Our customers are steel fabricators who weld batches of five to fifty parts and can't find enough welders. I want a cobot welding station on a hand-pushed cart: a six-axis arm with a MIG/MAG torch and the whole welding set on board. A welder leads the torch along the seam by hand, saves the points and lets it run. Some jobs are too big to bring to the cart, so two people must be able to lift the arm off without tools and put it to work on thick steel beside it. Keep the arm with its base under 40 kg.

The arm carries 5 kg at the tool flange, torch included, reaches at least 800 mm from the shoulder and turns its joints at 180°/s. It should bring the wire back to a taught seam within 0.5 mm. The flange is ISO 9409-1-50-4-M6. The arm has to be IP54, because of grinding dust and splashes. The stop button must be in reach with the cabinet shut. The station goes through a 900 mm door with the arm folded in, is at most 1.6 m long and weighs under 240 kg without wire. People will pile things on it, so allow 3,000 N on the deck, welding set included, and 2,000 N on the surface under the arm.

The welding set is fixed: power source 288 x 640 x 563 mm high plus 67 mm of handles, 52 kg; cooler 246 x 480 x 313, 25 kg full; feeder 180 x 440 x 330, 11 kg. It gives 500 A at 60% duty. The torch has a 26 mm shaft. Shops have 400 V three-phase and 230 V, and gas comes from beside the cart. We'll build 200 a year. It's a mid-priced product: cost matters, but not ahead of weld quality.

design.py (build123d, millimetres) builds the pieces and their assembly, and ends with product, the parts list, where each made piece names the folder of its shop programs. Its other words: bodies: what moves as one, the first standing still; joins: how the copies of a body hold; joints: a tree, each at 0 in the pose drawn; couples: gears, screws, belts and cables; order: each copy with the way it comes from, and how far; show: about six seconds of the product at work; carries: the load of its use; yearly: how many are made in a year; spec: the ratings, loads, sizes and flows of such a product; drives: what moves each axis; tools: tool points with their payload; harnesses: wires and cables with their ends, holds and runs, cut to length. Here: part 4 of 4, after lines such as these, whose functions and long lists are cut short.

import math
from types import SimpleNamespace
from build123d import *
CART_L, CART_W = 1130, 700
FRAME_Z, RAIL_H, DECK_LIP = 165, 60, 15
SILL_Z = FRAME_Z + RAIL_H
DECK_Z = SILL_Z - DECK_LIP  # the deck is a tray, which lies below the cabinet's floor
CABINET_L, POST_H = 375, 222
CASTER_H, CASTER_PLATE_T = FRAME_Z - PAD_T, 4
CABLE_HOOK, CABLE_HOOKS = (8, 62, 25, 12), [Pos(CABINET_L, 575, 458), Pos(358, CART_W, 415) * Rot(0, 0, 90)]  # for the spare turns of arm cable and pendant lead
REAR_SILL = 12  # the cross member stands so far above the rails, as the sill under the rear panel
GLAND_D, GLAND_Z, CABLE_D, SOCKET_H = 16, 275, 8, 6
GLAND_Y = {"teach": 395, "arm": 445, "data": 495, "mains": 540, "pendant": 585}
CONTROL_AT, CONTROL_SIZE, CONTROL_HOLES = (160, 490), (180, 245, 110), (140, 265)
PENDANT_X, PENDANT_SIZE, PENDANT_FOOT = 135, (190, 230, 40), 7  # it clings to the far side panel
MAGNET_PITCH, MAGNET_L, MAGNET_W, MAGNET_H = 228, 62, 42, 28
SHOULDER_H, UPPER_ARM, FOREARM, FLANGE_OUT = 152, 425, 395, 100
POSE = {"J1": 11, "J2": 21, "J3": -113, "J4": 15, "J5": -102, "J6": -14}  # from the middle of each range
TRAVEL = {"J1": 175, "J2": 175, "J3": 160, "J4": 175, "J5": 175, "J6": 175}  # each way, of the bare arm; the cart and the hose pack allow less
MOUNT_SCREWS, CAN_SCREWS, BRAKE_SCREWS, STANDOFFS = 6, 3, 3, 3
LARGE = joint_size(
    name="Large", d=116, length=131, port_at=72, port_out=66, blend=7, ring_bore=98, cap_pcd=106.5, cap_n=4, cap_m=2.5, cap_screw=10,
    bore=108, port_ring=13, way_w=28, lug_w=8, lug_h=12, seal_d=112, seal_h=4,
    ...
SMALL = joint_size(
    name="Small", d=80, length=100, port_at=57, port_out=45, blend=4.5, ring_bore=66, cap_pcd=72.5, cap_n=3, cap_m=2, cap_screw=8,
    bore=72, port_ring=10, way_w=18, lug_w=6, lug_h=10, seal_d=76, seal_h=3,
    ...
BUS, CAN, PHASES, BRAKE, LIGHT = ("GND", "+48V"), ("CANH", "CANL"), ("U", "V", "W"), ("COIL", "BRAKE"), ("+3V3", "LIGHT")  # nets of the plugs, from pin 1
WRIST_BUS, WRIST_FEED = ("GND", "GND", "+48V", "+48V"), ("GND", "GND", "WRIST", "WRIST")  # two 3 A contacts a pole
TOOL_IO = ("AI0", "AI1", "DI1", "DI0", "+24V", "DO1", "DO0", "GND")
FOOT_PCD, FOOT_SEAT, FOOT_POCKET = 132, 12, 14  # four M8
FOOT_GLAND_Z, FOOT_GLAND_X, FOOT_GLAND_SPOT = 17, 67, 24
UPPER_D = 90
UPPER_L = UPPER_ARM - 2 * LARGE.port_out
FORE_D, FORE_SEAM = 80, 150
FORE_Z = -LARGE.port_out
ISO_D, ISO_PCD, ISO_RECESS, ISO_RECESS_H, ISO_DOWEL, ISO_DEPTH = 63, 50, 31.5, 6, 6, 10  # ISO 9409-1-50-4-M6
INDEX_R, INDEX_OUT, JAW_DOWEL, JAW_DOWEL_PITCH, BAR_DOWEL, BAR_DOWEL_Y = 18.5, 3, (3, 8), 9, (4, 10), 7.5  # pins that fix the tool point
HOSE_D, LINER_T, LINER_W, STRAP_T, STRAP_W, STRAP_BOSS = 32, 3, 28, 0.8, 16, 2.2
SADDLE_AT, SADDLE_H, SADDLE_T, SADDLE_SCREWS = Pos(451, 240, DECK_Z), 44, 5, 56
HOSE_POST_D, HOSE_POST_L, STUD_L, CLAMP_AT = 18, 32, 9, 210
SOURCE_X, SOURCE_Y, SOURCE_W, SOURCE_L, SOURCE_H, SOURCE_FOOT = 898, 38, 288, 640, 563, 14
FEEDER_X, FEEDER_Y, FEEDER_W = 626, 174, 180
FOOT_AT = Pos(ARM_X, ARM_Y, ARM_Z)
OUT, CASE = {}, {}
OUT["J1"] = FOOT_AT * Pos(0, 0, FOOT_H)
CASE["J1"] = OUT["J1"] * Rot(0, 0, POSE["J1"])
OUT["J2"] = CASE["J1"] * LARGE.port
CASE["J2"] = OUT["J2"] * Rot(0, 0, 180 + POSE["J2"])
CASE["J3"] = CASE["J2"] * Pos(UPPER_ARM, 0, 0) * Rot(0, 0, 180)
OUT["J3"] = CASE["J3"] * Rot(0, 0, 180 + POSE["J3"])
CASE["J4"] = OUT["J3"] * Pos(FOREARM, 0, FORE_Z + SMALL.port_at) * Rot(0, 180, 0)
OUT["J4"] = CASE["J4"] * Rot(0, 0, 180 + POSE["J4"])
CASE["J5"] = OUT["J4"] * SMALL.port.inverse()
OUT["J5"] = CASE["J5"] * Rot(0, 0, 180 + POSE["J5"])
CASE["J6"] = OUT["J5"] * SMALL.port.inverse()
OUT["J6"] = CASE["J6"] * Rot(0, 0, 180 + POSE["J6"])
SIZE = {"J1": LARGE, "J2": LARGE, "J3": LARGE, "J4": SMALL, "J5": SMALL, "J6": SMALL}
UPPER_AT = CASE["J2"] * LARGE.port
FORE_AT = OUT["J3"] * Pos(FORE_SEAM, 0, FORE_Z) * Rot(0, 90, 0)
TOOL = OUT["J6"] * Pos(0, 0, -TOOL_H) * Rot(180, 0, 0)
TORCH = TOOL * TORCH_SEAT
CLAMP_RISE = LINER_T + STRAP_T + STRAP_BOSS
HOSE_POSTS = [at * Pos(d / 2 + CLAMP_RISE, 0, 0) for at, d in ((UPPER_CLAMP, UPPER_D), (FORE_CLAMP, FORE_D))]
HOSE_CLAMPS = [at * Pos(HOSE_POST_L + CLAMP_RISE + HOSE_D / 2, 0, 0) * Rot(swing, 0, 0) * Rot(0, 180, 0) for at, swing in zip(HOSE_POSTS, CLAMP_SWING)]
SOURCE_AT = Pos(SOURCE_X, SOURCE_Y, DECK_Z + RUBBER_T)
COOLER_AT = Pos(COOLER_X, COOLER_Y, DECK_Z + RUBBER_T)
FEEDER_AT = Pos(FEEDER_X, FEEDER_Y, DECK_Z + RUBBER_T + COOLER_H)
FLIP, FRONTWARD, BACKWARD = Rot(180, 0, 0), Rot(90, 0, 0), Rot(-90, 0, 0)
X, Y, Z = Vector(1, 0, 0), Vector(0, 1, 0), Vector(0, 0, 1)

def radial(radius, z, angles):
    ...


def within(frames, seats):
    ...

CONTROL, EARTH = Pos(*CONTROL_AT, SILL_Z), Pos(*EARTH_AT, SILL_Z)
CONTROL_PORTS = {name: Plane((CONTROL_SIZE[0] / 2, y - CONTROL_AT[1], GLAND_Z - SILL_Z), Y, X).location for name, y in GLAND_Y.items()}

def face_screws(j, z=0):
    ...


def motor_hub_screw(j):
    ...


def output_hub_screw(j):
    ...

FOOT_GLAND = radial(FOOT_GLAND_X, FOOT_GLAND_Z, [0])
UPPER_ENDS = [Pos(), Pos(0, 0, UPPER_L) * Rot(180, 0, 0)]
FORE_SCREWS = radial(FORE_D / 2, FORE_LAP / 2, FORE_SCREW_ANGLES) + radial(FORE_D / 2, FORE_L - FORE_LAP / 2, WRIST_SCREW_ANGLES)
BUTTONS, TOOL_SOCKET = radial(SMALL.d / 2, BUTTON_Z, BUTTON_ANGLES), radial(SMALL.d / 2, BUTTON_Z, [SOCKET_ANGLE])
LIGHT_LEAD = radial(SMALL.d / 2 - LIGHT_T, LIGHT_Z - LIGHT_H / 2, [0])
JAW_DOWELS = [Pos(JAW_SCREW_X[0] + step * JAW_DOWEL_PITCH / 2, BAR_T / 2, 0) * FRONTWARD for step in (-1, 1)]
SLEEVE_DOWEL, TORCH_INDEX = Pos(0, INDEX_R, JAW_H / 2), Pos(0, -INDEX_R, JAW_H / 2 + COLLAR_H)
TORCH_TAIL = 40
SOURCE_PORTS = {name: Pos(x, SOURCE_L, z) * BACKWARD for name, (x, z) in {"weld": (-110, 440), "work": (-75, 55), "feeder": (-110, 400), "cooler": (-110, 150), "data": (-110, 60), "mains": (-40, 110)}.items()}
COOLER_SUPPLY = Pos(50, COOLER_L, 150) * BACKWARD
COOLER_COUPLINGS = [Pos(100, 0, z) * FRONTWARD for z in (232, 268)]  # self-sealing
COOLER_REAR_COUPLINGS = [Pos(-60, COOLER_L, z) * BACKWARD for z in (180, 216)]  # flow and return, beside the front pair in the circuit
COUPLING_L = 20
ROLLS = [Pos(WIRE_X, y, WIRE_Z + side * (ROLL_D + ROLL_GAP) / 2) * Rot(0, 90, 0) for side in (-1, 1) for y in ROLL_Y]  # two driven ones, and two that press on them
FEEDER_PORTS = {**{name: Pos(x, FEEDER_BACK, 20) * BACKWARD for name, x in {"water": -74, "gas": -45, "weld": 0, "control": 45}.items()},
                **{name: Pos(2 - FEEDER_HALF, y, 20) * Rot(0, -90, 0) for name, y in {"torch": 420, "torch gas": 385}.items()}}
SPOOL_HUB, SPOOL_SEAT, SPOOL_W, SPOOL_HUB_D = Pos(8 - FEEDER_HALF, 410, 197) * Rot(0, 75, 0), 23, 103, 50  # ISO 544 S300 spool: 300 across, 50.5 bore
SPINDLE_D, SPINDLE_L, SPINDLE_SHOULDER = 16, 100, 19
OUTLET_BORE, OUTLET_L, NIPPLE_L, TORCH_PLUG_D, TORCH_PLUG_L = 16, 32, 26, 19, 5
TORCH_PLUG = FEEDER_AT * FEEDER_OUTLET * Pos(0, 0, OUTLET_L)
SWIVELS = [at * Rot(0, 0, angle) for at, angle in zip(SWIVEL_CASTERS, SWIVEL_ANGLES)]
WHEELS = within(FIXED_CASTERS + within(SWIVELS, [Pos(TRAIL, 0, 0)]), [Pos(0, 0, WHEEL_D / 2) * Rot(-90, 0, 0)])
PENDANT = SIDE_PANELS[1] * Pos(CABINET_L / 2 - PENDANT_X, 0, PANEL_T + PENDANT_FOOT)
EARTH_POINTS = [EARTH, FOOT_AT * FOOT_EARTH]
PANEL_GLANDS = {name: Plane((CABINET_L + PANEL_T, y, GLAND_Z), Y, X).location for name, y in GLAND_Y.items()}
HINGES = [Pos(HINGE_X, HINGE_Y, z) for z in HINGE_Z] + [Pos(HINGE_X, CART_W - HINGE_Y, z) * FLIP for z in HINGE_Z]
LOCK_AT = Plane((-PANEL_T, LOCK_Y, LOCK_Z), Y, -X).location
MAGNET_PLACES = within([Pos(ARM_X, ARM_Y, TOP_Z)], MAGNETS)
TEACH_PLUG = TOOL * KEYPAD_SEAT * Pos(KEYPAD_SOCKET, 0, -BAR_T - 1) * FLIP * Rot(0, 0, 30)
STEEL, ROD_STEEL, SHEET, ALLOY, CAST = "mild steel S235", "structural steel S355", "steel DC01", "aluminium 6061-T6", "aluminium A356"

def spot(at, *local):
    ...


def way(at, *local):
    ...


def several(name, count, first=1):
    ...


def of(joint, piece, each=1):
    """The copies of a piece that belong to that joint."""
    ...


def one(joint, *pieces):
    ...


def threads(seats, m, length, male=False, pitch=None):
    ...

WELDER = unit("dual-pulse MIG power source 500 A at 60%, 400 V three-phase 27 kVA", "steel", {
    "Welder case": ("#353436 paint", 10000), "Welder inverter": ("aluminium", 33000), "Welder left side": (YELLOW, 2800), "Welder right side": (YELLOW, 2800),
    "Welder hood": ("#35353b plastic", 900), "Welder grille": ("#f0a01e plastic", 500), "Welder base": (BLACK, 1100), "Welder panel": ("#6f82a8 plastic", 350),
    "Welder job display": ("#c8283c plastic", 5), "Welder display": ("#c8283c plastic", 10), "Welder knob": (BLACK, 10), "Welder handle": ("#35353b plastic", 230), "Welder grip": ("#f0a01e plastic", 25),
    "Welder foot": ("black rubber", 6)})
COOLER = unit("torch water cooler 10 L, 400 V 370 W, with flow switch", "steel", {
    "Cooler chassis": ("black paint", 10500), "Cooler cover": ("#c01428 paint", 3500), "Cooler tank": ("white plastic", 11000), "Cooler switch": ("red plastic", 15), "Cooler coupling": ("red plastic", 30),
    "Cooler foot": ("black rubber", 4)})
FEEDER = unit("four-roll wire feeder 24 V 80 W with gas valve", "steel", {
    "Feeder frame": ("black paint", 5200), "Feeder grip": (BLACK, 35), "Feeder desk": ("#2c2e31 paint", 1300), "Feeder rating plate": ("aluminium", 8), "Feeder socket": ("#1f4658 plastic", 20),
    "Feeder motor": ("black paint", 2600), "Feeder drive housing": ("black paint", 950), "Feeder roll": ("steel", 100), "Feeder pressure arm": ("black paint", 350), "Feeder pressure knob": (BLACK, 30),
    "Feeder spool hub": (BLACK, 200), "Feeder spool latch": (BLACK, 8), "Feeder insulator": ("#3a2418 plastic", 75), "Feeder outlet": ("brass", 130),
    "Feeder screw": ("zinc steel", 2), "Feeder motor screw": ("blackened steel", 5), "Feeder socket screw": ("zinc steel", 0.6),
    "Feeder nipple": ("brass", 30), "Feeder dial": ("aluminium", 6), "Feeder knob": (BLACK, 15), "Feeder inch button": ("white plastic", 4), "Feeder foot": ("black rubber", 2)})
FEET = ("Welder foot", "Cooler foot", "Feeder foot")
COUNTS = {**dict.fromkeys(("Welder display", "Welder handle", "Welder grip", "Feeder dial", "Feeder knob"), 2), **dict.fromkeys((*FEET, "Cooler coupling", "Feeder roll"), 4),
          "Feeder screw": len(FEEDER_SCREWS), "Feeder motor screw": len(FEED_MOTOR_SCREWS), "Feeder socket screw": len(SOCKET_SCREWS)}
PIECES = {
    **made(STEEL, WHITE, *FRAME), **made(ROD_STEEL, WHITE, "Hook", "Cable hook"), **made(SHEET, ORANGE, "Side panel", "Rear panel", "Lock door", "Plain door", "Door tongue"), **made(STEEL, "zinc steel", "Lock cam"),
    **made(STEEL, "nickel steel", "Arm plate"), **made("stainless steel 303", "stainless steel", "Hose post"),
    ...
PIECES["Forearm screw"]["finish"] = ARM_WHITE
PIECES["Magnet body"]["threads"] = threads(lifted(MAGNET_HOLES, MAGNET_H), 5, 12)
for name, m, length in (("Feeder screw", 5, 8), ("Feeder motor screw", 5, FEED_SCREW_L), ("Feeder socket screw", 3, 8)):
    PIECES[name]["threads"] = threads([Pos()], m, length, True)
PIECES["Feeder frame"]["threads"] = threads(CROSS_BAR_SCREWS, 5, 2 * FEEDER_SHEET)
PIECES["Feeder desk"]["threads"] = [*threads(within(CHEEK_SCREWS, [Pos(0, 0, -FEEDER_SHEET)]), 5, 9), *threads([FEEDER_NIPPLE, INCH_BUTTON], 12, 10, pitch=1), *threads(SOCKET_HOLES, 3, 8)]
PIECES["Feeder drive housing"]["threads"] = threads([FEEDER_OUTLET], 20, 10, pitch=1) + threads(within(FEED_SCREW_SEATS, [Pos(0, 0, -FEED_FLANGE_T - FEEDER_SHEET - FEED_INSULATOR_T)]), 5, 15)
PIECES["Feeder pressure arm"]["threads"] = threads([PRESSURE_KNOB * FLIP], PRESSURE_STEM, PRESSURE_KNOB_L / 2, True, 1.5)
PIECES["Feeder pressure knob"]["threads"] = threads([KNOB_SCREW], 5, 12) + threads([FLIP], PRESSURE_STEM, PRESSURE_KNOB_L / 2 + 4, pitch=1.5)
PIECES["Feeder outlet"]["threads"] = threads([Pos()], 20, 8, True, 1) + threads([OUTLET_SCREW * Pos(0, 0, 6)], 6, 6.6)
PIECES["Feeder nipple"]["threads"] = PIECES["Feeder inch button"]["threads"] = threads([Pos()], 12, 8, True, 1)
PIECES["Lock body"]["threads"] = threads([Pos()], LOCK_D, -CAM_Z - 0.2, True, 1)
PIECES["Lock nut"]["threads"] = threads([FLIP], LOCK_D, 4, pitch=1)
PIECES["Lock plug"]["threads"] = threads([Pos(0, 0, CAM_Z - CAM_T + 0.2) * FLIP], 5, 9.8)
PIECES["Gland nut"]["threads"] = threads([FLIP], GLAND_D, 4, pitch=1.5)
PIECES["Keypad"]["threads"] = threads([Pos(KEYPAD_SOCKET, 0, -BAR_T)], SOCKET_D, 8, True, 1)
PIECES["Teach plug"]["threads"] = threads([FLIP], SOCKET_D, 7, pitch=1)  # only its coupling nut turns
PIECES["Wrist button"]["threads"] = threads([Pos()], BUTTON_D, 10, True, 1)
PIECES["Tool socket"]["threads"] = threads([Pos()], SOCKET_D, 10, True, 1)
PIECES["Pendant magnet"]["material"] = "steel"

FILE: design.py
for name, material in {"grip": "PVC", "rating plate": ALLOY, "socket": "PA6", "drive housing": "aluminium A380", "pressure arm": "aluminium A380", "pressure knob": "PA6", "spool hub": "PA6",
                       "spool latch": "PA6", "insulator": "phenolic laminate"}.items():
    PIECES[f"Feeder {name}"]["material"] = material
for name in FEET:
    PIECES[name]["material"] = "rubber NBR"
for place, d in (("Upper arm", UPPER_D), ("Forearm", FORE_D), ("Hose", HOSE_D)):
    PIECES[f"{place} band"]["flexible"] = place != "Hose"
    PIECES[f"{place} band"]["threads"] = threads(within(radial(d / 2 + CLAMP_RISE, 0, [0]), [FLIP]), 6, STUD_L, True)

# ---- Joins and order
# Screws without a lock nut go in with medium thread locker. Glue is anaerobic retainer in the drives, and epoxy elsewhere.
JOINS = []


def put(names, source=None, travel=60, **more):
    names = [names] if isinstance(names, str) else names
    return {"put": names, **({"from": list(source), "travel": travel} if source else {}), **more}


def each(names, seats, travel=30):
    return [put(name, way(at, 0, 0, 1), travel) for name, at in zip(names, seats)]


def aside(name, steps, source, travel):
    return [{"group": name, "steps": steps}, put("@" + name, source, travel)]


def join(how, piece, *others):
    JOINS.extend([piece, other, how] for other in others)


def welded(piece, source, *others):
    join("weld", piece, *others)  # MAG fillet and butt welds on the frame, spot welds on the door
    return put(piece, source, 100)


def whole(parts):
    return [copy for name in parts for copy in several(name, COUNTS.get(name, 1))]


def encoder_steps(n, side, screw):
    hub, disc = one(n, f"{side} encoder hub", f"{side} encoder ring")
    up = way(CASE[n], 0, 0, 1)
    join("glue", hub, disc)
    return [*aside(f"{n} {side} encoder", [put(hub), put(disc, up, 20)], up, 30), *each(one(n, f"{side} hub screw"), screw, 15)]

def drive_steps(n, link):
    """Screws the reducer of joint n to the link while its face screws lie open, builds the drive up on it, and sets the housing over it."""
    j, up, down = SIZE[n], way(CASE[n], 0, 0, 1), way(CASE[n], 0, 0, -1)
    inner, outer, tail = of(n, "bearing inner ring", 2), of(n, "bearing outer ring", 2), one(n, "tail bearing inner ring", "tail bearing outer ring")
    join("press", *one(n, "rotor shaft", "wave generator", "shaft seal"), *inner, tail[1])
    join("press", *one(n, "wire tube", "output flange"))
    join("press", *one(n, "gear plate", "drive dowel"))
    join("press", *one(n, "housing", "joint seal"))
    join("press", link, *one(n, "dowel"))
    join("glue", *one(n, "gear plate"), outer[0])
    join("glue", *one(n, "rotor shaft", "rotor"))
    join("glue", *one(n, "motor can", "stator"))
    far = j.length + 20
    reducer = [put(one(n, "output flange")), put(one(n, "wire tube"), up, 30), put(one(n, "circular spline", "flexspline"), up, far), put(of(n, "output screw", j.out_n), down)]
    plate = [put(one(n, "gear plate")), put(one(n, "drive dowel"), up, 20), put([inner[0], outer[0]], up, 20)]
    rotor = [put(one(n, "rotor shaft")), put(one(n, "rotor"), down), put([inner[1], outer[1]], up), *aside(f"{n} plate", plate, down, 60),
             put(one(n, "wave generator"), down), put(tail, up, 20), put(one(n, "shaft seal"), down, 20)]
    return [put(one(n, "dowel"), up, 20), *aside(f"{n} reducer", reducer, up, 30), put(of(n, "face screw", j.face_n), up),
            *aside(f"{n} rotor", rotor, up, far), put(of(n, "gear screw", j.gear_n), up),
            *aside(f"{n} stator", [put(one(n, "motor can")), put(one(n, "wave spring"), down), put(one(n, "stator"), down)], up, far),
            put(of(n, "can screw", CAN_SCREWS), up), put(one(n, "brake", "brake disc"), up), put(of(n, "brake screw", BRAKE_SCREWS), up),
            *encoder_steps(n, "motor", within([CASE[n]], motor_hub_screw(j))), *encoder_steps(n, "output", within([OUT[n]], output_hub_screw(j))), put(of(n, "standoff", STANDOFFS), up),
            *aside(f"{n} housing", [put(one(n, "housing")), put(one(n, "joint seal"), down, 20)], up, far),
            put(of(n, "mount screw", MOUNT_SCREWS), up, 90), put(one(n, "drive board"), up), put(of(n, "board screw", STANDOFFS), up)]


def tube_screw_steps(end):
    seats = within([UPPER_AT * UPPER_ENDS[end]], face_screws(LARGE))
    return [put(name, path=[way(at, 0, 0, 80), way(at, 25, 0, 0)]) for name, at in zip(several("Upper arm screw", LARGE.face_n, end * LARGE.face_n + 1), seats)]


def cap_steps(n):
    up = way(CASE[n], 0, 0, 1)
    return [*(put(one(n, piece), up, 15) for piece in ("cap gasket", "cap", "cap ring")), put(of(n, "cap screw", SIZE[n].cap_n), up, 15)]


POST_COPIES = ["Near front post-1", "Near rear post-1", "Far rear post-1", "Far front post-1"]
SIDES = several("Long rail", 2)
FRAME_STEPS = [
    put("Long rail-1"), welded("End rail-1", Z, SIDES[0]), welded("End rail-2", Z, SIDES[0]), welded(SIDES[1], Y, "End rail-1", "End rail-2"),
    *(welded(name, Z, *SIDES) for name in ("Cross member-1", *several("Deck bearer", 2))),
    *(welded(f"Caster pad-{k + 1}", -Z, SIDES[k % 2], f"End rail-{k // 2 + 1}") for k in range(4)),
    welded("Deck plate-1", Z, *SIDES, "Cross member-1", "End rail-2", *several("Deck bearer", 2)), welded("Cabinet floor-1", Z, *SIDES, "Cross member-1", "End rail-1"),
    *(welded(name, Z, SIDES[k // 2]) for k, name in enumerate(POST_COPIES)), welded("Mullion-1", Z, "End rail-1"),
    welded("Top rail-1", Z, *POST_COPIES[:2]), welded("Top rail-2", Z, *POST_COPIES[2:]),
    welded("Top end rail-1", Z, *several("Top rail", 2), *POST_COPIES[::3], "Mullion-1"), welded("Top end rail-2", Z, *several("Top rail", 2), *POST_COPIES[1:3]),
    welded("Cabinet top-1", Z, *several("Top rail", 2), "Top end rail-1", "Top end rail-2"), welded("Handle-1", Z, *SIDES),
    *(welded(f"Gusset-{k + 1}", X, "Handle-1", SIDES[k]) for k in range(2)), *(welded(name, X, "Handle-1") for name in several("Hook", 2)),
    welded("Cable hook-1", X, "Top end rail-2"), welded("Cable hook-2", Y, "Far rear post-1")]


def door_steps(door, first, before=(), after=()):
    leaves = [put([f"Frame leaf-{k}", f"Door leaf-{k}"], -X, 20) for k in (first, first + 1)]
    return aside(door, [put(f"{door}-1"), *before, *leaves, put(several("Hinge rivet", 4, 2 * first - 1), -X, 20), *after], -X, 80)


CABINET_STEPS = [
    *(put([f"Fixed fork-{k}", f"Fixed wheel-{k}"], -Z) for k in (1, 2)), *(put([f"Swivel plate-{k}", f"Swivel fork-{k}", f"Swivel wheel-{k}"], -Z) for k in (1, 2)),
    *(put(several("Caster screw", 16)[k::4], path=[[0, 0, -16], [x, 0, 0]]) for k, x in enumerate((-40, 40, 40, -40))),
    put("Control box-1", path=[[0, 0, REAR_SILL + 5], [400, 0, 0]]), put(several("Control box screw", 4), Z, 20 + REAR_SILL), put("Earth lock washer-1", Z, 20), put("Earth screw-1", Z, 20),
    put(several("Floor nut", 5), path=[[0, 0, -25], [0, -60, 0], [0, 0, -50]]), put("Door catch-1", -X, 20),
    *door_steps("Plain door", 3, before=[welded("Door tongue-1", X, "Plain door-1")]),
    *door_steps("Lock door", 1, after=[put(["Lock body-1", "Lock plug-1"], -X), put("Lock nut-1", X)]), put(several("Hinge screw", 8), -X, 20),
    put("Lock cam-1", X, 15), put("Cam screw-1", X, 15),
    *aside("rear panel", [put("Rear panel-1"), put(several("Gland", len(GLAND_Y)), X, 20), put(several("Gland nut", len(GLAND_Y)), -X, 20)], X, 100)]
PANEL_STEPS = [put(several("Panel screw", 4, 9), X, 20), put("Side panel-1", -Y), put(several("Panel screw", 4), -Y, 20), put("Side panel-2", Y), put(several("Panel screw", 4, 5), Y, 20)]
ALONG_UPPER, ALONG_FORE, OUT_OF_FLANGE = (Vector(way(at, 0, 0, 1)) for at in (UPPER_AT, FORE_AT, TOOL))
WRIST_STEPS = [
    put("Tool flange-1"), put("Board insulator-1", -OUT_OF_FLANGE), put("Tool board-1", -OUT_OF_FLANGE), put(several("Tool board screw", 2), -OUT_OF_FLANGE), put("Light ring-1", in_place="wound"),
    *each([*several("Wrist button", 2), "Tool socket-1"], within([OUT["J6"]], BUTTONS + TOOL_SOCKET)),
    *drive_steps("J6", "Tool flange-1"), *drive_steps("J5", "Small housing-3"), *drive_steps("J4", "Small housing-2"),
    put("Adapter dowel-1", -ALONG_FORE), put("Wrist adapter-1", -ALONG_FORE), put(several("Adapter screw", SMALL.face_n), -ALONG_FORE), put("Forearm tube-1", -ALONG_FORE),
    put("Elbow-1", -ALONG_FORE), *each(several("Forearm screw", len(FORE_SCREWS)), within([FORE_AT], FORE_SCREWS)), *drive_steps("J3", "Elbow-1"), put("Upper arm dowel-2", -ALONG_UPPER)]
ARM_STEPS = [
    put("Arm plate-1"), *(put([f"Magnet body-{k}", f"Magnet rotor-{k}"], -Z) for k in range(1, 5)), put(several("Magnet screw", 8), Z), put(several("Magnet knob", 4), Z),
    *aside("foot", [put("Foot-1"), put("Gland-6", X, 30), put("Earth lock washer-2", -Z, 20), put("Earth screw-2", -Z, 30)], Z, 60), put(several("Foot screw", 4), Z, 100),
    *drive_steps("J1", "Foot-1"), *drive_steps("J2", "Large housing-1"),
    put("Upper arm dowel-1", ALONG_UPPER), put("Upper arm tube-1", ALONG_UPPER), *tube_screw_steps(0),
    *aside("forearm", WRIST_STEPS, ALONG_UPPER, 40), *tube_screw_steps(1),
    put(several("Cover band", 2), in_place="opened")]  # closed rings: stretched over the loose tube, and rolled onto its flanges now
TORCH_STEPS = [
    put("Tool dowel-1", OUT_OF_FLANGE, 20),
    *aside("teach handle", [put("Torch mount-1"), put(several("Bar dowel", 2), OUT_OF_FLANGE, 20), put("Teach bar-1", OUT_OF_FLANGE), put(several("Bar screw", 2), -OUT_OF_FLANGE),
                            put("Keypad-1", way(TOOL, 0, -1, 0))], OUT_OF_FLANGE, 30),
    put(several("Torch mount screw", 4), OUT_OF_FLANGE, 30),
    *aside("jaw", [put("Tapped jaw-1"), *each(several("Jaw dowel", 3), within([TORCH], [*JAW_DOWELS, SLEEVE_DOWEL]))], way(TORCH, 0, 1, 0), 60),
    {"group": "torch", "steps": [put(["Torch-1", "Neck nut-1", "Gas nozzle-1"]), put("Torch sleeve-1", way(TORCH, 0, 0, -1), 70)]},
    put("@torch", path=[way(TORCH, 0, 0, INDEX_OUT + 1), way(TORCH, 0, -50, 0)]),
    put("Plain jaw-1", way(TORCH, 0, -1, 0)), put(several("Jaw screw", 4), way(TORCH, 0, -1, 0)), put("Teach plug-1", way(TOOL, 0, 1, 0), 20),
    put(["Upper arm liner-1", "Forearm liner-1"], in_place="wound"), put(["Upper arm band-1", "Forearm band-1"], in_place="opened"),
    *(put(f"{name}-{k + 1}", way(at, 1, 0, 0), 30) for name in ("Hose post", "Hose band") for k, at in enumerate(HOSE_POSTS)), put(several("Hose liner", 2), in_place="wound")]
ORDER = [*FRAME_STEPS, *CABINET_STEPS, *aside("arm", ARM_STEPS, Z, 100), *(step for n in SIZE for step in cap_steps(n)), *TORCH_STEPS, *PANEL_STEPS, put(["Pendant-1", "Stop button-1", *several("Pendant magnet", 4)], Y),
         put("Hose saddle-1", Z), put(several("Saddle screw", 2), Z), put(several("Saddle nut", 2), -Z, 20),
         put(whole(COOLER), path=[[0, 0, 10], [0, -700, 0]]), put(whole(FEEDER), Z, 100), put("Torch plug-1", -Y), put("Outlet screw-1", Z, 10), put(whole(WELDER), Z, 700)]
for k in range(1, 5):
    join("magnet", f"Magnet body-{k}", "Cabinet top-1")
    join("press", f"Magnet knob-{k}", f"Magnet rotor-{k}")  # sits on the stem's square, with a grub screw
    join("rests", f"Welder foot-{k}", "Deck plate-1")
    join("rests", f"Cooler foot-{k}", "Deck plate-1")
    join("glue", f"Feeder foot-{k}", "Feeder frame-1")  # self-adhesive
    join("rests", f"Feeder foot-{k}", "Cooler cover-1")
    join("magnet", f"Pendant magnet-{k}", "Side panel-2")
join("glue", "Door catch-1", "Mullion-1")
join("glue", "Feeder rating plate-1", "Feeder desk-1")  # self-adhesive
join("glue", "Forearm tube-1", "Elbow-1")
join("glue", "Light ring-1", "Tool flange-1")
join("glue", "Keypad-1", "Teach bar-1")
join("press", "Upper arm dowel-1", "Large housing-2")
join("press", "Upper arm dowel-2", "Large housing-3")
join("press", "Adapter dowel-1", "Small housing-1")
join("press", "Tool dowel-1", "Tool flange-1")
join("press", "Torch mount-1", *several("Bar dowel", 2))
join("press", "Tapped jaw-1", *several("Jaw dowel", 3))
join("clamp", "Torch sleeve-1", "Torch-1", "Plain jaw-1", "Tapped jaw-1")
for place in ("Upper arm", "Forearm"):
    join("clamp", f"{place} liner-1", f"{place} band-1")
    join("press", f"{place} liner-1", f"{place} tube-1")  # it is the band's bolt that presses the liner on the tube
for k in (1, 2):
    join("press", f"Cover band-{k}", "Upper arm tube-1")  # grips by its own stretch, and rolls back to bare the screws
    join("press", f"Feeder knob-{k}", "Feeder desk-1")  # knobs and dials come fitted on the feeder
    join("glue", f"Feeder dial-{k}", "Feeder desk-1")
    join("clamp", f"Hose liner-{k}", f"Hose band-{k}")


# ---- Motion
def housing_side(n):
    j = SIZE[n]
    counts = {"bearing outer ring": 2, "standoff": STANDOFFS, "board screw": STANDOFFS, "gear screw": j.gear_n, "can screw": CAN_SCREWS, "brake screw": BRAKE_SCREWS,
              "mount screw": MOUNT_SCREWS, "cap screw": j.cap_n}
    singles = one(n, "housing", "joint seal", "circular spline", "gear plate", "drive dowel", "motor can", "stator", "wave spring", "brake", "drive board", "cap gasket", "cap", "cap ring")
    return singles + [copy for piece, count in counts.items() for copy in of(n, piece, count)]


def output_side(n):
    singles = one(n, "output flange", "flexspline", "wire tube", "tail bearing inner ring", "output encoder hub", "output encoder ring", "output hub screw", "dowel")
    return singles + of(n, "face screw", SIZE[n].face_n) + of(n, "output screw", SIZE[n].out_n)


def rotor_side(n):
    singles = one(n, "rotor shaft", "rotor", "wave generator", "shaft seal", "tail bearing outer ring", "brake disc", "motor encoder hub", "motor encoder ring", "motor hub screw")
    return singles + of(n, "bearing inner ring", 2)


def hinge(name, on, moves, at, **more):
    return {"name": name, "type": "hinge", "on": on, "moves": moves, "at": list(at.position), "axis": list(Plane(at).z_dir), **more}


LINKS = ["cart", "shoulder", "upper arm", "forearm", "wrist 1", "wrist 2", "tool"]
BODIES = {
    "cart": ["Long rail-1", "Foot-1", *output_side("J1")],
    "shoulder": housing_side("J1") + output_side("J2"),
    "upper arm": [*housing_side("J2"), *housing_side("J3"), "Upper arm tube-1", *several("Cover band", 2), *several("Upper arm screw", 2 * LARGE.face_n), *several("Upper arm dowel", 2),
                  "Upper arm liner-1", "Upper arm band-1", "Hose post-1", "Hose band-1", "Hose liner-1"],
    "forearm": [*output_side("J3"), *housing_side("J4"), "Elbow-1", "Forearm tube-1", "Wrist adapter-1", *several("Forearm screw", len(FORE_SCREWS)), *several("Adapter screw", SMALL.face_n), "Adapter dowel-1",
                "Forearm liner-1", "Forearm band-1", "Hose post-2", "Hose band-2", "Hose liner-2"],
    "wrist 1": output_side("J4") + housing_side("J5"),
    "wrist 2": output_side("J5") + housing_side("J6"),
    "tool": [*output_side("J6"), "Tool flange-1", "Board insulator-1", "Tool board-1", *several("Tool board screw", 2), "Light ring-1", *several("Wrist button", 2), "Tool socket-1", "Torch mount-1",
             *several("Torch mount screw", 4), "Tool dowel-1", "Teach bar-1", *several("Bar screw", 2), "Keypad-1", "Teach plug-1", "Plain jaw-1", "Tapped jaw-1", *several("Jaw screw", 4),
             *several("Bar dowel", 2), *several("Jaw dowel", 3), "Torch sleeve-1", "Torch-1", "Neck nut-1", "Gas nozzle-1"],
    **{f"{n} rotor": rotor_side(n) for n in SIZE},
    "lock door": ["Lock door-1", *several("Door leaf", 2), *several("Hinge rivet", 4), "Lock body-1", "Lock nut-1"], "lock": ["Lock plug-1", "Lock cam-1", "Cam screw-1"],
    "plain door": ["Plain door-1", "Door tongue-1", *several("Door leaf", 2, 3), *several("Hinge rivet", 4, 5)],
    **{f"{name.lower()} {k}": [f"{name}-{k}"] for name in ("Fixed wheel", "Swivel fork", "Swivel wheel") for k in (1, 2)},
    **{f"feed roll {k}": [f"Feeder roll-{k}"] for k in range(1, 5)}, "spool hub": ["Feeder spool hub-1", "Feeder spool latch-1"],
    **{f"magnet {k}": [f"Magnet rotor-{k}", f"Magnet knob-{k}"] for k in range(1, 5)}}
JOINTS = [
    *(hinge(n, LINKS[k], LINKS[k + 1], CASE[n], range=[-TRAVEL[n] - POSE[n], TRAVEL[n] - POSE[n]]) for k, n in enumerate(SIZE)),
    *(hinge(f"{n} rotor", LINKS[k + (k < 2)], f"{n} rotor", CASE[n] * Pos(0, 0, SIZE[n].stack_z)) for k, n in enumerate(SIZE)),
    hinge("lock door", "cart", "lock door", HINGES[0], range=[0, 110], after={"lock": 90}, holds_by="hand"),
    hinge("lock", "lock door", "lock", LOCK_AT, range=[0, 90], holds_by=["Lock body-1", "Lock plug-1"]),
    hinge("plain door", "cart", "plain door", HINGES[2], range=[0, 110], after={"lock": 90, "lock door": 90}, holds_by="hand"),
    *(hinge(f"fixed wheel {k}", "cart", f"fixed wheel {k}", WHEELS[k - 1]) for k in (1, 2)),
    *(hinge(f"swivel {k}", "cart", f"swivel fork {k}", SWIVELS[k - 1] * Pos(0, 0, CASTER_H - 15)) for k in (1, 2)),
    *(hinge(f"swivel wheel {k}", f"swivel fork {k}", f"swivel wheel {k}", WHEELS[k + 1]) for k in (1, 2)),
    *(hinge(f"feed roll {k}", "cart", f"feed roll {k}", FEEDER_AT * at) for k, at in enumerate(ROLLS, 1)),
    hinge("spool hub", "cart", "spool hub", FEEDER_AT * SPOOL_HUB * Pos(0, 0, SPINDLE_L / 2), holds_by=["Feeder frame-1", "Feeder spool hub-1"]),
    *(hinge(f"magnet {k}", "cart", f"magnet {k}", MAGNET_PLACES[k - 1] * Pos(0, 0, MAGNET_H), range=[0, 180], holds_by=[f"Magnet body-{k}", f"Magnet rotor-{k}"]) for k in range(1, 5))]
RATIO = 100
COUPLES = [{"follows": f"{n} rotor", "drive": n, "ratio": RATIO if k < 2 else -RATIO, "between": one(n, "wave generator", "flexspline"), "unit": True} for k, n in enumerate(SIZE)]
DRIVES = [{"joint": n, "by": one(n, "stator", "rotor"), "rated": 87 if j is LARGE else 10, "peak": 157 if j is LARGE else 28, "speed": 180, "brake": True} for n, j in SIZE.items()]


# ---- Wiring
def end(on, by, at, out=(0, 0, 1), **more):
    return {"on": on, "by": by, "at": spot(at), "out": way(at, *out), **more}


def socket(on, by, unit_at, port):
    return end(on, by, unit_at * port * Pos(0, 0, SOCKET_H))


def plug(board, ref, threaded=False):
    """threaded: the crimped wires pass a hole that their housing doesn't, and get it afterwards."""
    return {"board": board, "ref": ref, "fitted_in_place": threaded}


def hold(by, at):
    return {"by": by, "at": spot(at), "along": way(at, 0, 0, 1)}


def gland(name):
    return hold(f"Gland-{list(GLAND_Y).index(name) + 1}", PANEL_GLANDS[name] * Pos(0, 0, 12))


def led(at, *points):
    return [spot(at, *point) for point in points]


def lead(name, a, b, length, points, after=None, cover=None, **conductors):
    """A harness of one run."""
    return {"name": name, **({"after": after} if after else {}), "ends": {"a": a, "b": b}, "runs": [{"via": ["a", length, *points, "b"], **({"cover": cover} if cover else {})}], **conductors}


def pin_to_pin(nets, sizes, amps, a="a", b="b", first=1):
    return [[net, f"{a}.{k + first}", f"{b}.{k + 1}", size, load] for k, (net, size, load) in enumerate(zip(nets, sizes, amps))]


def fine(gauge, *colours):
    return [f"AWG{gauge} PTFE flex {colour}" for colour in colours]


def bus_wires(**ends):
    return pin_to_pin(BUS, fine(16, "black", "red"), [BUS_AMPS] * 2, **ends)


def wrist_wires(amps, nets=WRIST_BUS):
    return pin_to_pin(nets, fine(22, "black", "black", "red", "red"), [amps / 2] * 4)


def can_wires(**ends):
    return pin_to_pin(CAN, fine(26, "yellow", "green"), [0.05] * 2, **ends)


def cable(kind, d, amps=0, a="a", b="b"):
    return {"kind": kind, "d": d, "from": a, "to": b, "amps": amps}


def arm_cable(b):
    cores = zip((*BUS, *CAN, "PE"), ("black", "red", "white", "blue", "green-yellow"), (BUS_AMPS, BUS_AMPS, 0.05, 0.05, 0))  # the CAN cores are a twisted pair, and the screen ends with PE
    return {"kind": "5x1.3 PTFE screened cable", "d": CABLE_D, "from": "a", "to": b, "cores": [[net, str(k), str(k), colour, amps] for k, (net, colour, amps) in enumerate(cores, 1)]}


def drive_plug(n, name):
    threaded = name == "motor" or name.endswith("shaft") and (n == "J1" or SIZE[n] is SMALL) or name == "wrist"
    return plug(*one(n, "drive board"), DRIVE_PLUGS[name], threaded)


def board_fitted(n):
    return of(n, "board screw", STANDOFFS)[0]


DRIVE_PLUGS = {name: f"J{k}" for k, name in enumerate(("shaft", "port", "motor", "brake", "CAN shaft", "CAN port", "wrist"), 1)}
# Ways inside a housing: from the motor and the brake to their plugs, from the shaft plugs down the wire tube, from the port plugs to the port
WAYS = {
    "Large": {"motor": [(33.5, 0, 93), (39, -5, 104), (45, -10, 114)], "brake": [(38, 3, 106), (38, -1, 123), (33, -3, 131)],
              "shaft": [(0, 10, 120), (0, 3, 114), (0, 2, 100), (0, 2, 60)], "port": [(47, 14, 117), (48, 9, 108), (48, 2, 86), (58, 0, 73)],
              "CAN shaft": [(14, 0, 130), (6, -1, 128), (2, -3, 115), (1, -3, 60)], "CAN port": [(31, 6, 130), (39, 6, 123), (42, 5, 105), (45, 6, 86), (58, 5, 75)],
              "wrist": [(-22, 1, 131), (-13, 1, 132), (-3, 1, 126), (-1, 1, 105), (-1, 1, 60)]},
    "Small": {"motor": [(21.5, 0, 66), (26, -4, 78), (27, -6.5, 94), (23, -6.5, 100.5)], "brake": [(26, -5, 72), (30, -7, 81), (29, -9, 94), (24, -13, 100)],
              "shaft": [(-1, 16, 100), (-1, 9, 101.5), (-1, 1, 96), (-1, 0.5, 82), (-1, 0.5, 40)], "port": [(23, 6.5, 101), (28, 6, 95), (31, 3, 79), (33, 0, 65), (41, 0, 57.5)],
              "CAN shaft": [(9, -2, 97), (3, -1.5, 95), (1.5, -1, 82), (1.5, -1, 40)], "CAN port": [(24, 14, 98), (31, 8, 93), (33, 6, 79), (34, 4, 65), (41, 3, 57.5)]}}
TUBE_SIDES = {"shaft": [(-0.2, 1.4, 24), (0.9, 1, 8)], "CAN shaft": [(0.3, -1.9, 24), (-1.2, -1.5, 8)]}  # bus and CAN keep to opposite sides of a wrist's wire tube


def inside(n, name):
    return led(CASE[n], *WAYS[SIZE[n].name][name])


def joint_leads(n):
    j, at = SIZE[n], CASE[n]
    winding = end(*one(n, "stator"), "lead", at * Pos(j.standoff_pcd / 2, 0, j.stack_top + j.winding_h), row=way(at, 0, 1, 0), pitch=0.3 * j.lead_hole)
    coil = end(*one(n, "brake"), "lead", at * Rot(0, 0, 8 if j is LARGE else -25) * Pos(j.brake_d / 2, 0, j.brake_top - 5), (1, 0, 0), row=way(at, 0, 0, 1), pitch=1.2)
    return [lead(f"{n} motor", winding, drive_plug(n, "motor"), 55 if j is LARGE else 62, inside(n, "motor"), board_fitted(n), wires=pin_to_pin(PHASES, fine(18 if j is LARGE else 22, "brown", "black", "grey"), [j.amps] * 3)),
            lead(f"{n} brake", coil, drive_plug(n, "brake"), 52 if j is LARGE else 57, inside(n, "brake"), board_fitted(n), wires=pin_to_pin(BRAKE, fine(26, "red", "blue"), [0.17 if j is LARGE else 0.08] * 2))]


def bus_link(first, leaves, second, enters, lengths, between, after, wires):
    """The power wires from one board to the next, and the twisted CAN pair beside them."""
    def link(name, out, into, length, cover, wires):
        apart = led(CASE[first], *TUBE_SIDES[out]) if SIZE[first] is SMALL else []
        points = inside(first, out) + apart + between + inside(second, into)[::-1]
        return lead(f"{name} {first} to {second}", drive_plug(first, out), drive_plug(second, into), length, points, after, cover, wires=wires)
    return [link("Bus", leaves, enters, lengths[0], "ties" if between else None, wires),
            link("CAN", "CAN port" if leaves == "port" else "CAN shaft", f"CAN {enters}", lengths[1], "twisted", can_wires())]


def tool_link(name, out, ref, length, below, cover, wires):
    return lead(f"{name} J6 to tool", {**drive_plug("J6", out), "after": board_fitted("J6")}, plug("Tool board-1", ref), length, inside("J6", out) + led(OUT["J6"], *below), "Tool socket-1", cover, wires=wires)


def tool_lead(name, copy, seat, depth, ref, length, nets, colours, amps):
    back = end(copy, "lead", OUT["J6"] * seat * Pos(0, 0, -depth), (0, 0, -1), row=way(OUT["J6"] * seat, 0, 1, 0), pitch=0.9)
    return lead(name, back, plug("Tool board-1", ref, "button" not in copy), length, [], "Tool socket-1", wires=pin_to_pin(nets, fine(26, *colours), amps))


def control(by, name):
    return {**socket("Control box-1", by, CONTROL, CONTROL_PORTS[name]), "fitted_in_place": True}


def welder(name):
    return socket("Welder case-1", "lead", SOURCE_AT, SOURCE_PORTS[name])


def feeder(by, name):
    return socket("Feeder frame-1", by, FEEDER_AT, FEEDER_PORTS[name])


def cooler(number):
    return end(f"Cooler coupling-{len(COOLER_COUPLINGS) + number}", "fitting", COOLER_AT * COOLER_REAR_COUPLINGS[number - 1] * Pos(0, 0, COUPLING_L))


def hung(number, radius, sense, turns=4):
    """Holds and way of a cable that is coiled on a hook, under hook-and-loop tape that opens by hand."""
    hook, holds, via = CABLE_HOOKS[number - 1], {}, []
    for k in range(8 * turns + 1):
        at = spot(hook * Pos(9 + (CABLE_D + 1.5) * k / 8, 0, (CABLE_HOOK[0] + CABLE_D) / 2 + 0.5 - radius) * Rot(45 * sense * k, 0, 0), 0, 0, radius)
        if k % 8:
            via.append(at)
        else:
            holds[f"turn {k // 8}"] = {"by": "tape", "on": f"Cable hook-{number}", "at": at, "along": way(hook, 0, -sense, 0)}
            via += [f"turn {k // 8}", round(2 * math.pi * radius)]
    return holds, via[:-1]


# The hose pack: from behind the cooler to the deck clip, round the foot to the upper arm, round the elbow's side to the forearm, in a wide bow to the torch
# Its welding cable, gas and water are connected behind feeder and cooler; its bare liner comes from the feeder's outlet, between cooler and power source
# It follows the elbow through its whole range, on a radius of about 60 where the elbow is folded right back; programs keep the torch's tail off the forearm
# The keypad's cable runs inside the conduit, not tied along its outside
LINER_WAY = [(676, 135, 661), (708, 96, 630), (738, 82, 575), (744, 108, 505), (744, 175, 460), (744, 380, 400), (744, 600, 335), (704, 697, 325), (605, 738, 322), (506, 695, 320), (470, 600, 312)]
HOSE_MOUTH, HOSE_SPLIT = (470, 520, 295), (458, 320, 240)
HOSE_WAYS = [[(455, 150, 265), (475, 115, 350), (465, 160, 485), (425, 225, 545), (370, 305, 545), (290, 355, 545), (205, 370, 540), (135, 335, 545), (100, 250, 555),
              (105, 160, 555), (160, 90, 570), (230, 55, 635), (295, 50, 695), (335, 55, 775)], [(205, 0, 1065)], [(455, 660, 1000)]]
CONDUIT, BREAKOUT = f"conduit {HOSE_D - 8}", 10
ARC_AMPS, BUS_AMPS = 390, 13  # the arc has 500 A at 60% duty
(ARM_STRAP, ARM_COIL), (PENDANT_STRAP, PENDANT_COIL) = hung(1, 65, 1), hung(2, 70, -1)
ARM_PLUGS = {"by": "M23 6", "at": [CABINET_L + 17, 370, DECK_Z + 15]}  # they lie on the deck; the arm is carried off on its spare turns, or unplugged here

# Supply: 230 V 8 A mains cord to the control box, which has the switch and fuse. The frame is earthed at its own screw, the arm through its cable at the screw in its foot.
# 48 V from the control box, 13 A in the mean and 30 A for a second, behind its 15 A slow fuse: arm cable, then the bus from board to board, with CAN beside it.
#   A large drive board feeds a motor of 7 A rms and a 0.17 A brake, and takes 8.3 A at rated torque and full speed; a small one 2 A and 0.08 A, and takes 1.2 A. Each brake has a 0.5 A fuse.
#   The wrist's thinner bus leaves the elbow's board through a 5 A fuse.
#   The control box's chopper lies on the arm's side of relay and fuse, and burns the braking energy from 51 V on; each board has a clamp for spikes.
#   Each board reads its two code discs with optical sensors on its underside, and makes its own 12 V, 5 V and 3.3 V.
# 24 V from the tool board, behind a 2 A resettable fuse: tool socket, 1.5 A. 3.3 V: both wrist buttons and the light ring.
# 24 V from the control box: keypad, and pendant, whose stop button ends arc and wire feed at once and brakes the arm by its motors; 0.5 s later the safety relay drops the 48 V.
# 400 V 40 A cord to the power source, which feeds the cooler (400 V 1 A), the feeder (24 V 3.5 A) and the arc (500 A), on orders from the data cable.
# Arc: weld lead, the feeder's weld bar, hose pack, torch, work, work lead. The torch sleeve and its collar keep it out of the arm's bearings.
# Wire: spool, rolls, outlet, torch plug, liner, torch. Water: cooler, hose, torch, back inside the welding cable to the feeder, cooler. Gas: the user's cylinder, the feeder's valve, torch.
HARNESSES = [
    *(harness for n in SIZE for harness in joint_leads(n)),
    *bus_link("J1", "port", "J2", "shaft", (210, 240), [], board_fitted("J2"), bus_wires()),
    *bus_link("J2", "port", "J3", "port", (455, 490), led(UPPER_AT, (0, 15, UPPER_L / 2)), "@forearm", bus_wires()),
    *bus_link("J3", "wrist", "J4", "port", (630, 620), led(OUT["J3"], (0, 0, -10), (30, 0, -55), (FORE_SEAM, 0, FORE_Z), (FOREARM - 80, 0, FORE_Z)), board_fitted("J3"),
              wrist_wires(4.5, [a if a == b else f"{a}>{b}" for a, b in zip(WRIST_FEED, WRIST_BUS)])),
    *bus_link("J4", "shaft", "J5", "port", (190, 178), [], board_fitted("J4"), wrist_wires(3.3)),
    *bus_link("J5", "shaft", "J6", "port", (190, 178), [], board_fitted("J5"), wrist_wires(2.1)),
    tool_link("Bus", "shaft", "J1", 140, [(1.4, -0.6, 20), (1.4, -0.6, 0)], None, wrist_wires(0.9)),
    tool_link("CAN", "CAN shaft", "J6", 133, [(-1.6, 0.8, 20), (-1.6, 0.8, 0), (-5, 3, -6), (-12, 6, -10)], "twisted", can_wires()),
    tool_lead("Tool socket", "Tool socket-1", TOOL_SOCKET[0], 10, "J2", 18, TOOL_IO, ("white", "brown", "green", "yellow", "grey", "pink", "blue", "red"), (0.01,) * 4 + (1.5, 0.1, 0.1, 1.5)),
    tool_lead("Drag button", "Wrist button-1", BUTTONS[0], 10, "J3", 15, ("KEY1", "GND"), ("white", "black"), (0.01, 0.01)),
    tool_lead("Point button", "Wrist button-2", BUTTONS[1], 10, "J4", 15, ("KEY2", "GND"), ("white", "black"), (0.01, 0.01)),
    tool_lead("Light ring", "Light ring-1", LIGHT_LEAD[0], 0, "J5", 30, LIGHT, ("red", "black"), (0.06, 0.06)),
    {"name": "Arm tail", "after": "Earth screw-2",
     "ends": {"a": {**ARM_PLUGS, "out": [0, -1, 0], "mates": "Arm cable.b"}, "strip": {"by": "strip", "at": spot(FOOT_AT, 40, 0, FOOT_GLAND_Z), "along": [-1, 0, 0]},
              **{name: {**drive_plug("J1", into), "after": board_fitted("J1")} for name, into in (("bus", "shaft"), ("can", "CAN shaft"))},
              "earth": end("Earth screw-2", "ring M5", EARTH_POINTS[1] * Pos(0, 0, 1), (0, 1, 0), row=[0, 0, -1])},
     "holds": {"foot": hold("Gland-6", FOOT_AT * FOOT_GLAND[0] * Pos(0, 0, 12))},
     "runs": [["a", 560, [392, 240, 235], [392, 175, 280], [392, 148, 350], [395, 140, 450], [375, 160, 530], [330, 180, 562], "foot", 39, "strip"],
              ["strip", 230, *led(FOOT_AT, (8, 2, 28), (0, 2, 60)), *inside("J1", "shaft")[::-1], "bus"], ["strip", 75, *led(FOOT_AT, (15, 10, 13), (2, 28, 8)), "earth"],
              {"via": ["strip", 245, *led(FOOT_AT, (10, -3, 28), (1, -3, 60)), *inside("J1", "CAN shaft")[::-1], "can"], "cover": "twisted"}],
     "cables": [arm_cable("strip")],
     "wires": [*bus_wires(a="strip", b="bus"), *can_wires(a="strip", b="can", first=3), *pin_to_pin(["PE"], fine(16, "green-yellow"), [0], "strip", "earth", 5)]},

    {"name": "Hose pack",
     "ends": {"a": end("Torch plug-1", "mould", TORCH_PLUG * Pos(0, 0, TORCH_PLUG_L)), "b": end("Torch-1", "mould", TORCH * Pos(0, 0, -TORCH_TAIL), (0, 0, -1)), "control": control("M12 4", "teach"),
              "keypad": {**end("Keypad-1", "M8 4", TEACH_PLUG * Pos(16, 0, 23), (1, 0, 0)), "drawn": "Teach plug-1"},
              "arc": feeder("mould", "torch"), "gas": feeder("fitting", "torch gas"), "water": cooler(1)},
     "holds": {"upper": hold("Hose liner-1", HOSE_CLAMPS[0]), "fore": hold("Hose liner-2", HOSE_CLAMPS[1]), "panel": gland("teach"), "deck": hold("Hose saddle-1", SADDLE_AT * Pos(0, 0, SADDLE_H / 2) * FRONTWARD),
               "mouth": {"at": HOSE_MOUTH, "along": [0, 1, 0.35]}, "split": {"at": HOSE_SPLIT, "along": [0.15, 1, 0.2]},
               "tail": {"at": spot(TORCH, 0, 0, -TORCH_TAIL - BREAKOUT), "along": way(TORCH, 0, 0, 1)}},
     "runs": [{"via": ["mouth", 209, "split", 81, "deck", 1420, *HOSE_WAYS[0], "upper", 605, *HOSE_WAYS[1], "fore", 860, *HOSE_WAYS[2], "tail", BREAKOUT, "b"], "cover": CONDUIT},
              ["a", 1345, *LINER_WAY, "mouth"], ["arc", 360, [475, 596, 520], [462, 620, 440], [466, 610, 365], "mouth"],
              ["gas", 335, [478, 560, 520], [470, 580, 440], [472, 585, 360], "mouth"], ["water", 320, [535, 700, 385], [490, 690, 360], [476, 620, 335], "mouth"],
              {"via": ["control", 96, "panel", 135, [435, 390, 268], [455, 360, 252], "split"], "cover": "spiral"},
              ["tail", 145, [214, 618, 812], [225, 592, 828], [230, 562, 858], "keypad"]],
     "cables": [cable("water-cooled robot cable for welding, 500 A", 12, ARC_AMPS, "arc"), cable("black water hose", 8, 0, "water"), cable("black shielding gas hose", 6, 0, "gas"),
                cable("black wire liner hose", 7), cable("4x0.25 robot cable", 5, 0.1, "control", "keypad")]},
    lead("Water return", feeder("fitting", "water"), cooler(2), 240, [[552, 715, 495]], cables=[cable("black water hose", 8)]),
    # In the cabinet, beside it and behind the welding units
    {"name": "Arm cable", "after": "@arm", "ends": {"a": control("M23 6", "arm"), "b": {**ARM_PLUGS, "out": [0, 1, 0], "mates": "Arm tail.a"}}, "holds": {"panel": gland("arm"), **ARM_STRAP},
     "runs": [["b", 470, [390, 540, 222], [386, 630, 245], [384, 648, 320], [384, 635, 425], *ARM_COIL, 300, [438, 485, 430], [446, 447, 335], [432, 445, 288], "panel", 69, "a"]],
     "cables": [arm_cable("b")]},
    {"name": "Mains cord", "after": "@rear panel", "ends": {"a": control("M12 power", "mains"), "b": {"by": "open", "at": [445, CART_W + 30, SILL_Z + 10], "out": [0, -1, 0]}},
     "holds": {"panel": gland("mains")}, "runs": [["a", 90, "panel", 235, [440, 580, 262], "b"]], "cables": [cable("3x1.5 cable", CABLE_D, 8)]},
    {"name": "Data cable", "ends": {"a": control("M12 8", "data"), "b": welder("data")}, "holds": {"panel": gland("data")},
     "runs": [["a", 93, "panel", 600, [458, 540, 268], [468, 610, 252], [500, 675, 242], [620, 720, 250], [745, 750, 270], "b"]], "cables": [cable("8x0.25 screened cable", CABLE_D, 0.1)]},
    lead("Earth", end("Control box-1", "lead", CONTROL * Pos(CONTROL_SIZE[0] / 2, 75, 20), (1, 0, 0)), end("Earth screw-1", "ring M5", EARTH * Pos(0, 0, 1), (0, -1, 0)), 85, [], "Earth screw-1",
         wires=pin_to_pin(["PE"], ["2.5 mm2 green-yellow"], [0])),
    {"name": "Pendant", "ends": {"a": {**control("M12 8", "pendant"), "keyed": "X-coded, the data plug A-coded"}, "b": end("Pendant-1", "lead", PENDANT * Pos(-PENDANT_SIZE[0] / 2, -70, 20), (-1, 0, 0))},
     "holds": {"panel": gland("pendant"), **PENDANT_STRAP},
     "runs": [["a", 93, "panel", 295, [426, 610, 275], [427, 670, 285], [428, 709, 354], *PENDANT_COIL, 232, [290, 745, 360], [280, 740, 295], [255, 730, 270], "b"]], "cables": [cable("8x0.25 cable", CABLE_D, 0.5)]},
    # The feeder's leads have slack, so that it can be shifted to load a spool or to fill the cooler
    lead("Weld lead", welder("weld"), feeder("mould", "weld"), 480, [[782, 760, 615], [750, 790, 510], [680, 780, 480], [630, 715, 530]], cables=[cable("95 mm2 welding flex cable", 17, ARC_AMPS)]),
    lead("Feeder control", welder("feeder"), feeder("mould", "control"), 420, [[780, 728, 580], [755, 740, 480], [715, 720, 435], [680, 690, 470], [671, 665, 530]], cables=[cable("6x1 cable", 9, 3.5)]),
    # Work lead, gas hose and both mains cords are 3 m long, with clamp, regulator and plugs; they end behind the cart
    lead("Work lead", welder("work"), {"by": "open", "at": [SOURCE_X - 75, CART_W + 85, FRAME_Z], "out": [0, 0, 1]}, 168, [], cables=[cable("95 mm2 welding flex cable", 17, ARC_AMPS)]),
    lead("Gas supply", feeder("fitting", "gas"), {"by": "open", "at": [FEEDER_X - 45, CART_W + 70, SILL_Z], "out": [0, 0, 1]}, 405, [[FEEDER_X - 45, CART_W + 30, 490]], cables=[cable("shielding gas hose", 8)]),
    lead("Cooler supply", welder("cooler"), socket("Cooler chassis-1", "mould", COOLER_AT, COOLER_SUPPLY), 230, [[750, 730, 365], [680, 700, 365]], cables=[cable("3x1 cable", 7, 1)]),
    lead("Welder cord", welder("mains"), {"by": "open", "at": [SOURCE_X - 40, CART_W + 90, FRAME_Z + 10], "out": [0, 0, 1]}, 210, [], cables=[cable("4x10 cable", 18, 40)])]

SHOW = [{"move": dict(zip(SIZE, angles)), "seconds": seconds, "steady": welding} for angles, seconds, welding in [
    ((8, 12, -2, -35, 6, -3), 0.6, False), ((27, 18, -25, -42, 13, -21), 0.5, False),
    ((5.5, 19, -25, -41, 7, 0), 0.5, True), ((-17, 13, -22.5, -40.5, 1, 21), 0.5, True), ((-35, 4, -17, -40.5, -3, 40), 0.5, True),
    ((-40, 15, 30, 0, 0, 20), 0.6, False), ((-130, 15, 30, 0, 8, -10), 0.7, True), ((-141, 1.5, -2, -35, 14, -23), 0.6, False),
    ((-154.5, 8.5, -5.5, -32, 10, -10), 0.5, True), ((-173, 10.5, -6, -29, 4, 8), 0.6, True), ((-182, 9.5, -5, -28, 2, 17), 0.4, True)]]

product = {
    "name": "Cobot welding cart",
    "yearly": 200,
    "pieces": PIECES,
    "bodies": BODIES,
    "joins": JOINS,
    "joints": JOINTS,
    "couples": COUPLES,
    "drives": DRIVES,
    "tools": [{"on": "Tool flange-1", "at": spot(TOOL), "payload_kg": 5}],  # the rating at the flange, of which the torch and its mount take 1.7
    "harnesses": HARNESSES,
    "order": ORDER,
    "show": SHOW,
    "carries": [{"on": ["Deck plate-1"], "newtons": 3000}, {"on": ["Cabinet top-1"], "newtons": 2000}],
    "spec": {"grams": 200000,  # estimate: the arm's 22 kg, with the cart and the welding units
             "volts": 230, "mates": [["Tool flange-1", f"PCD {ISO_PCD}"], ["Foot-1", f"PCD {FOOT_PCD}"]]},
}
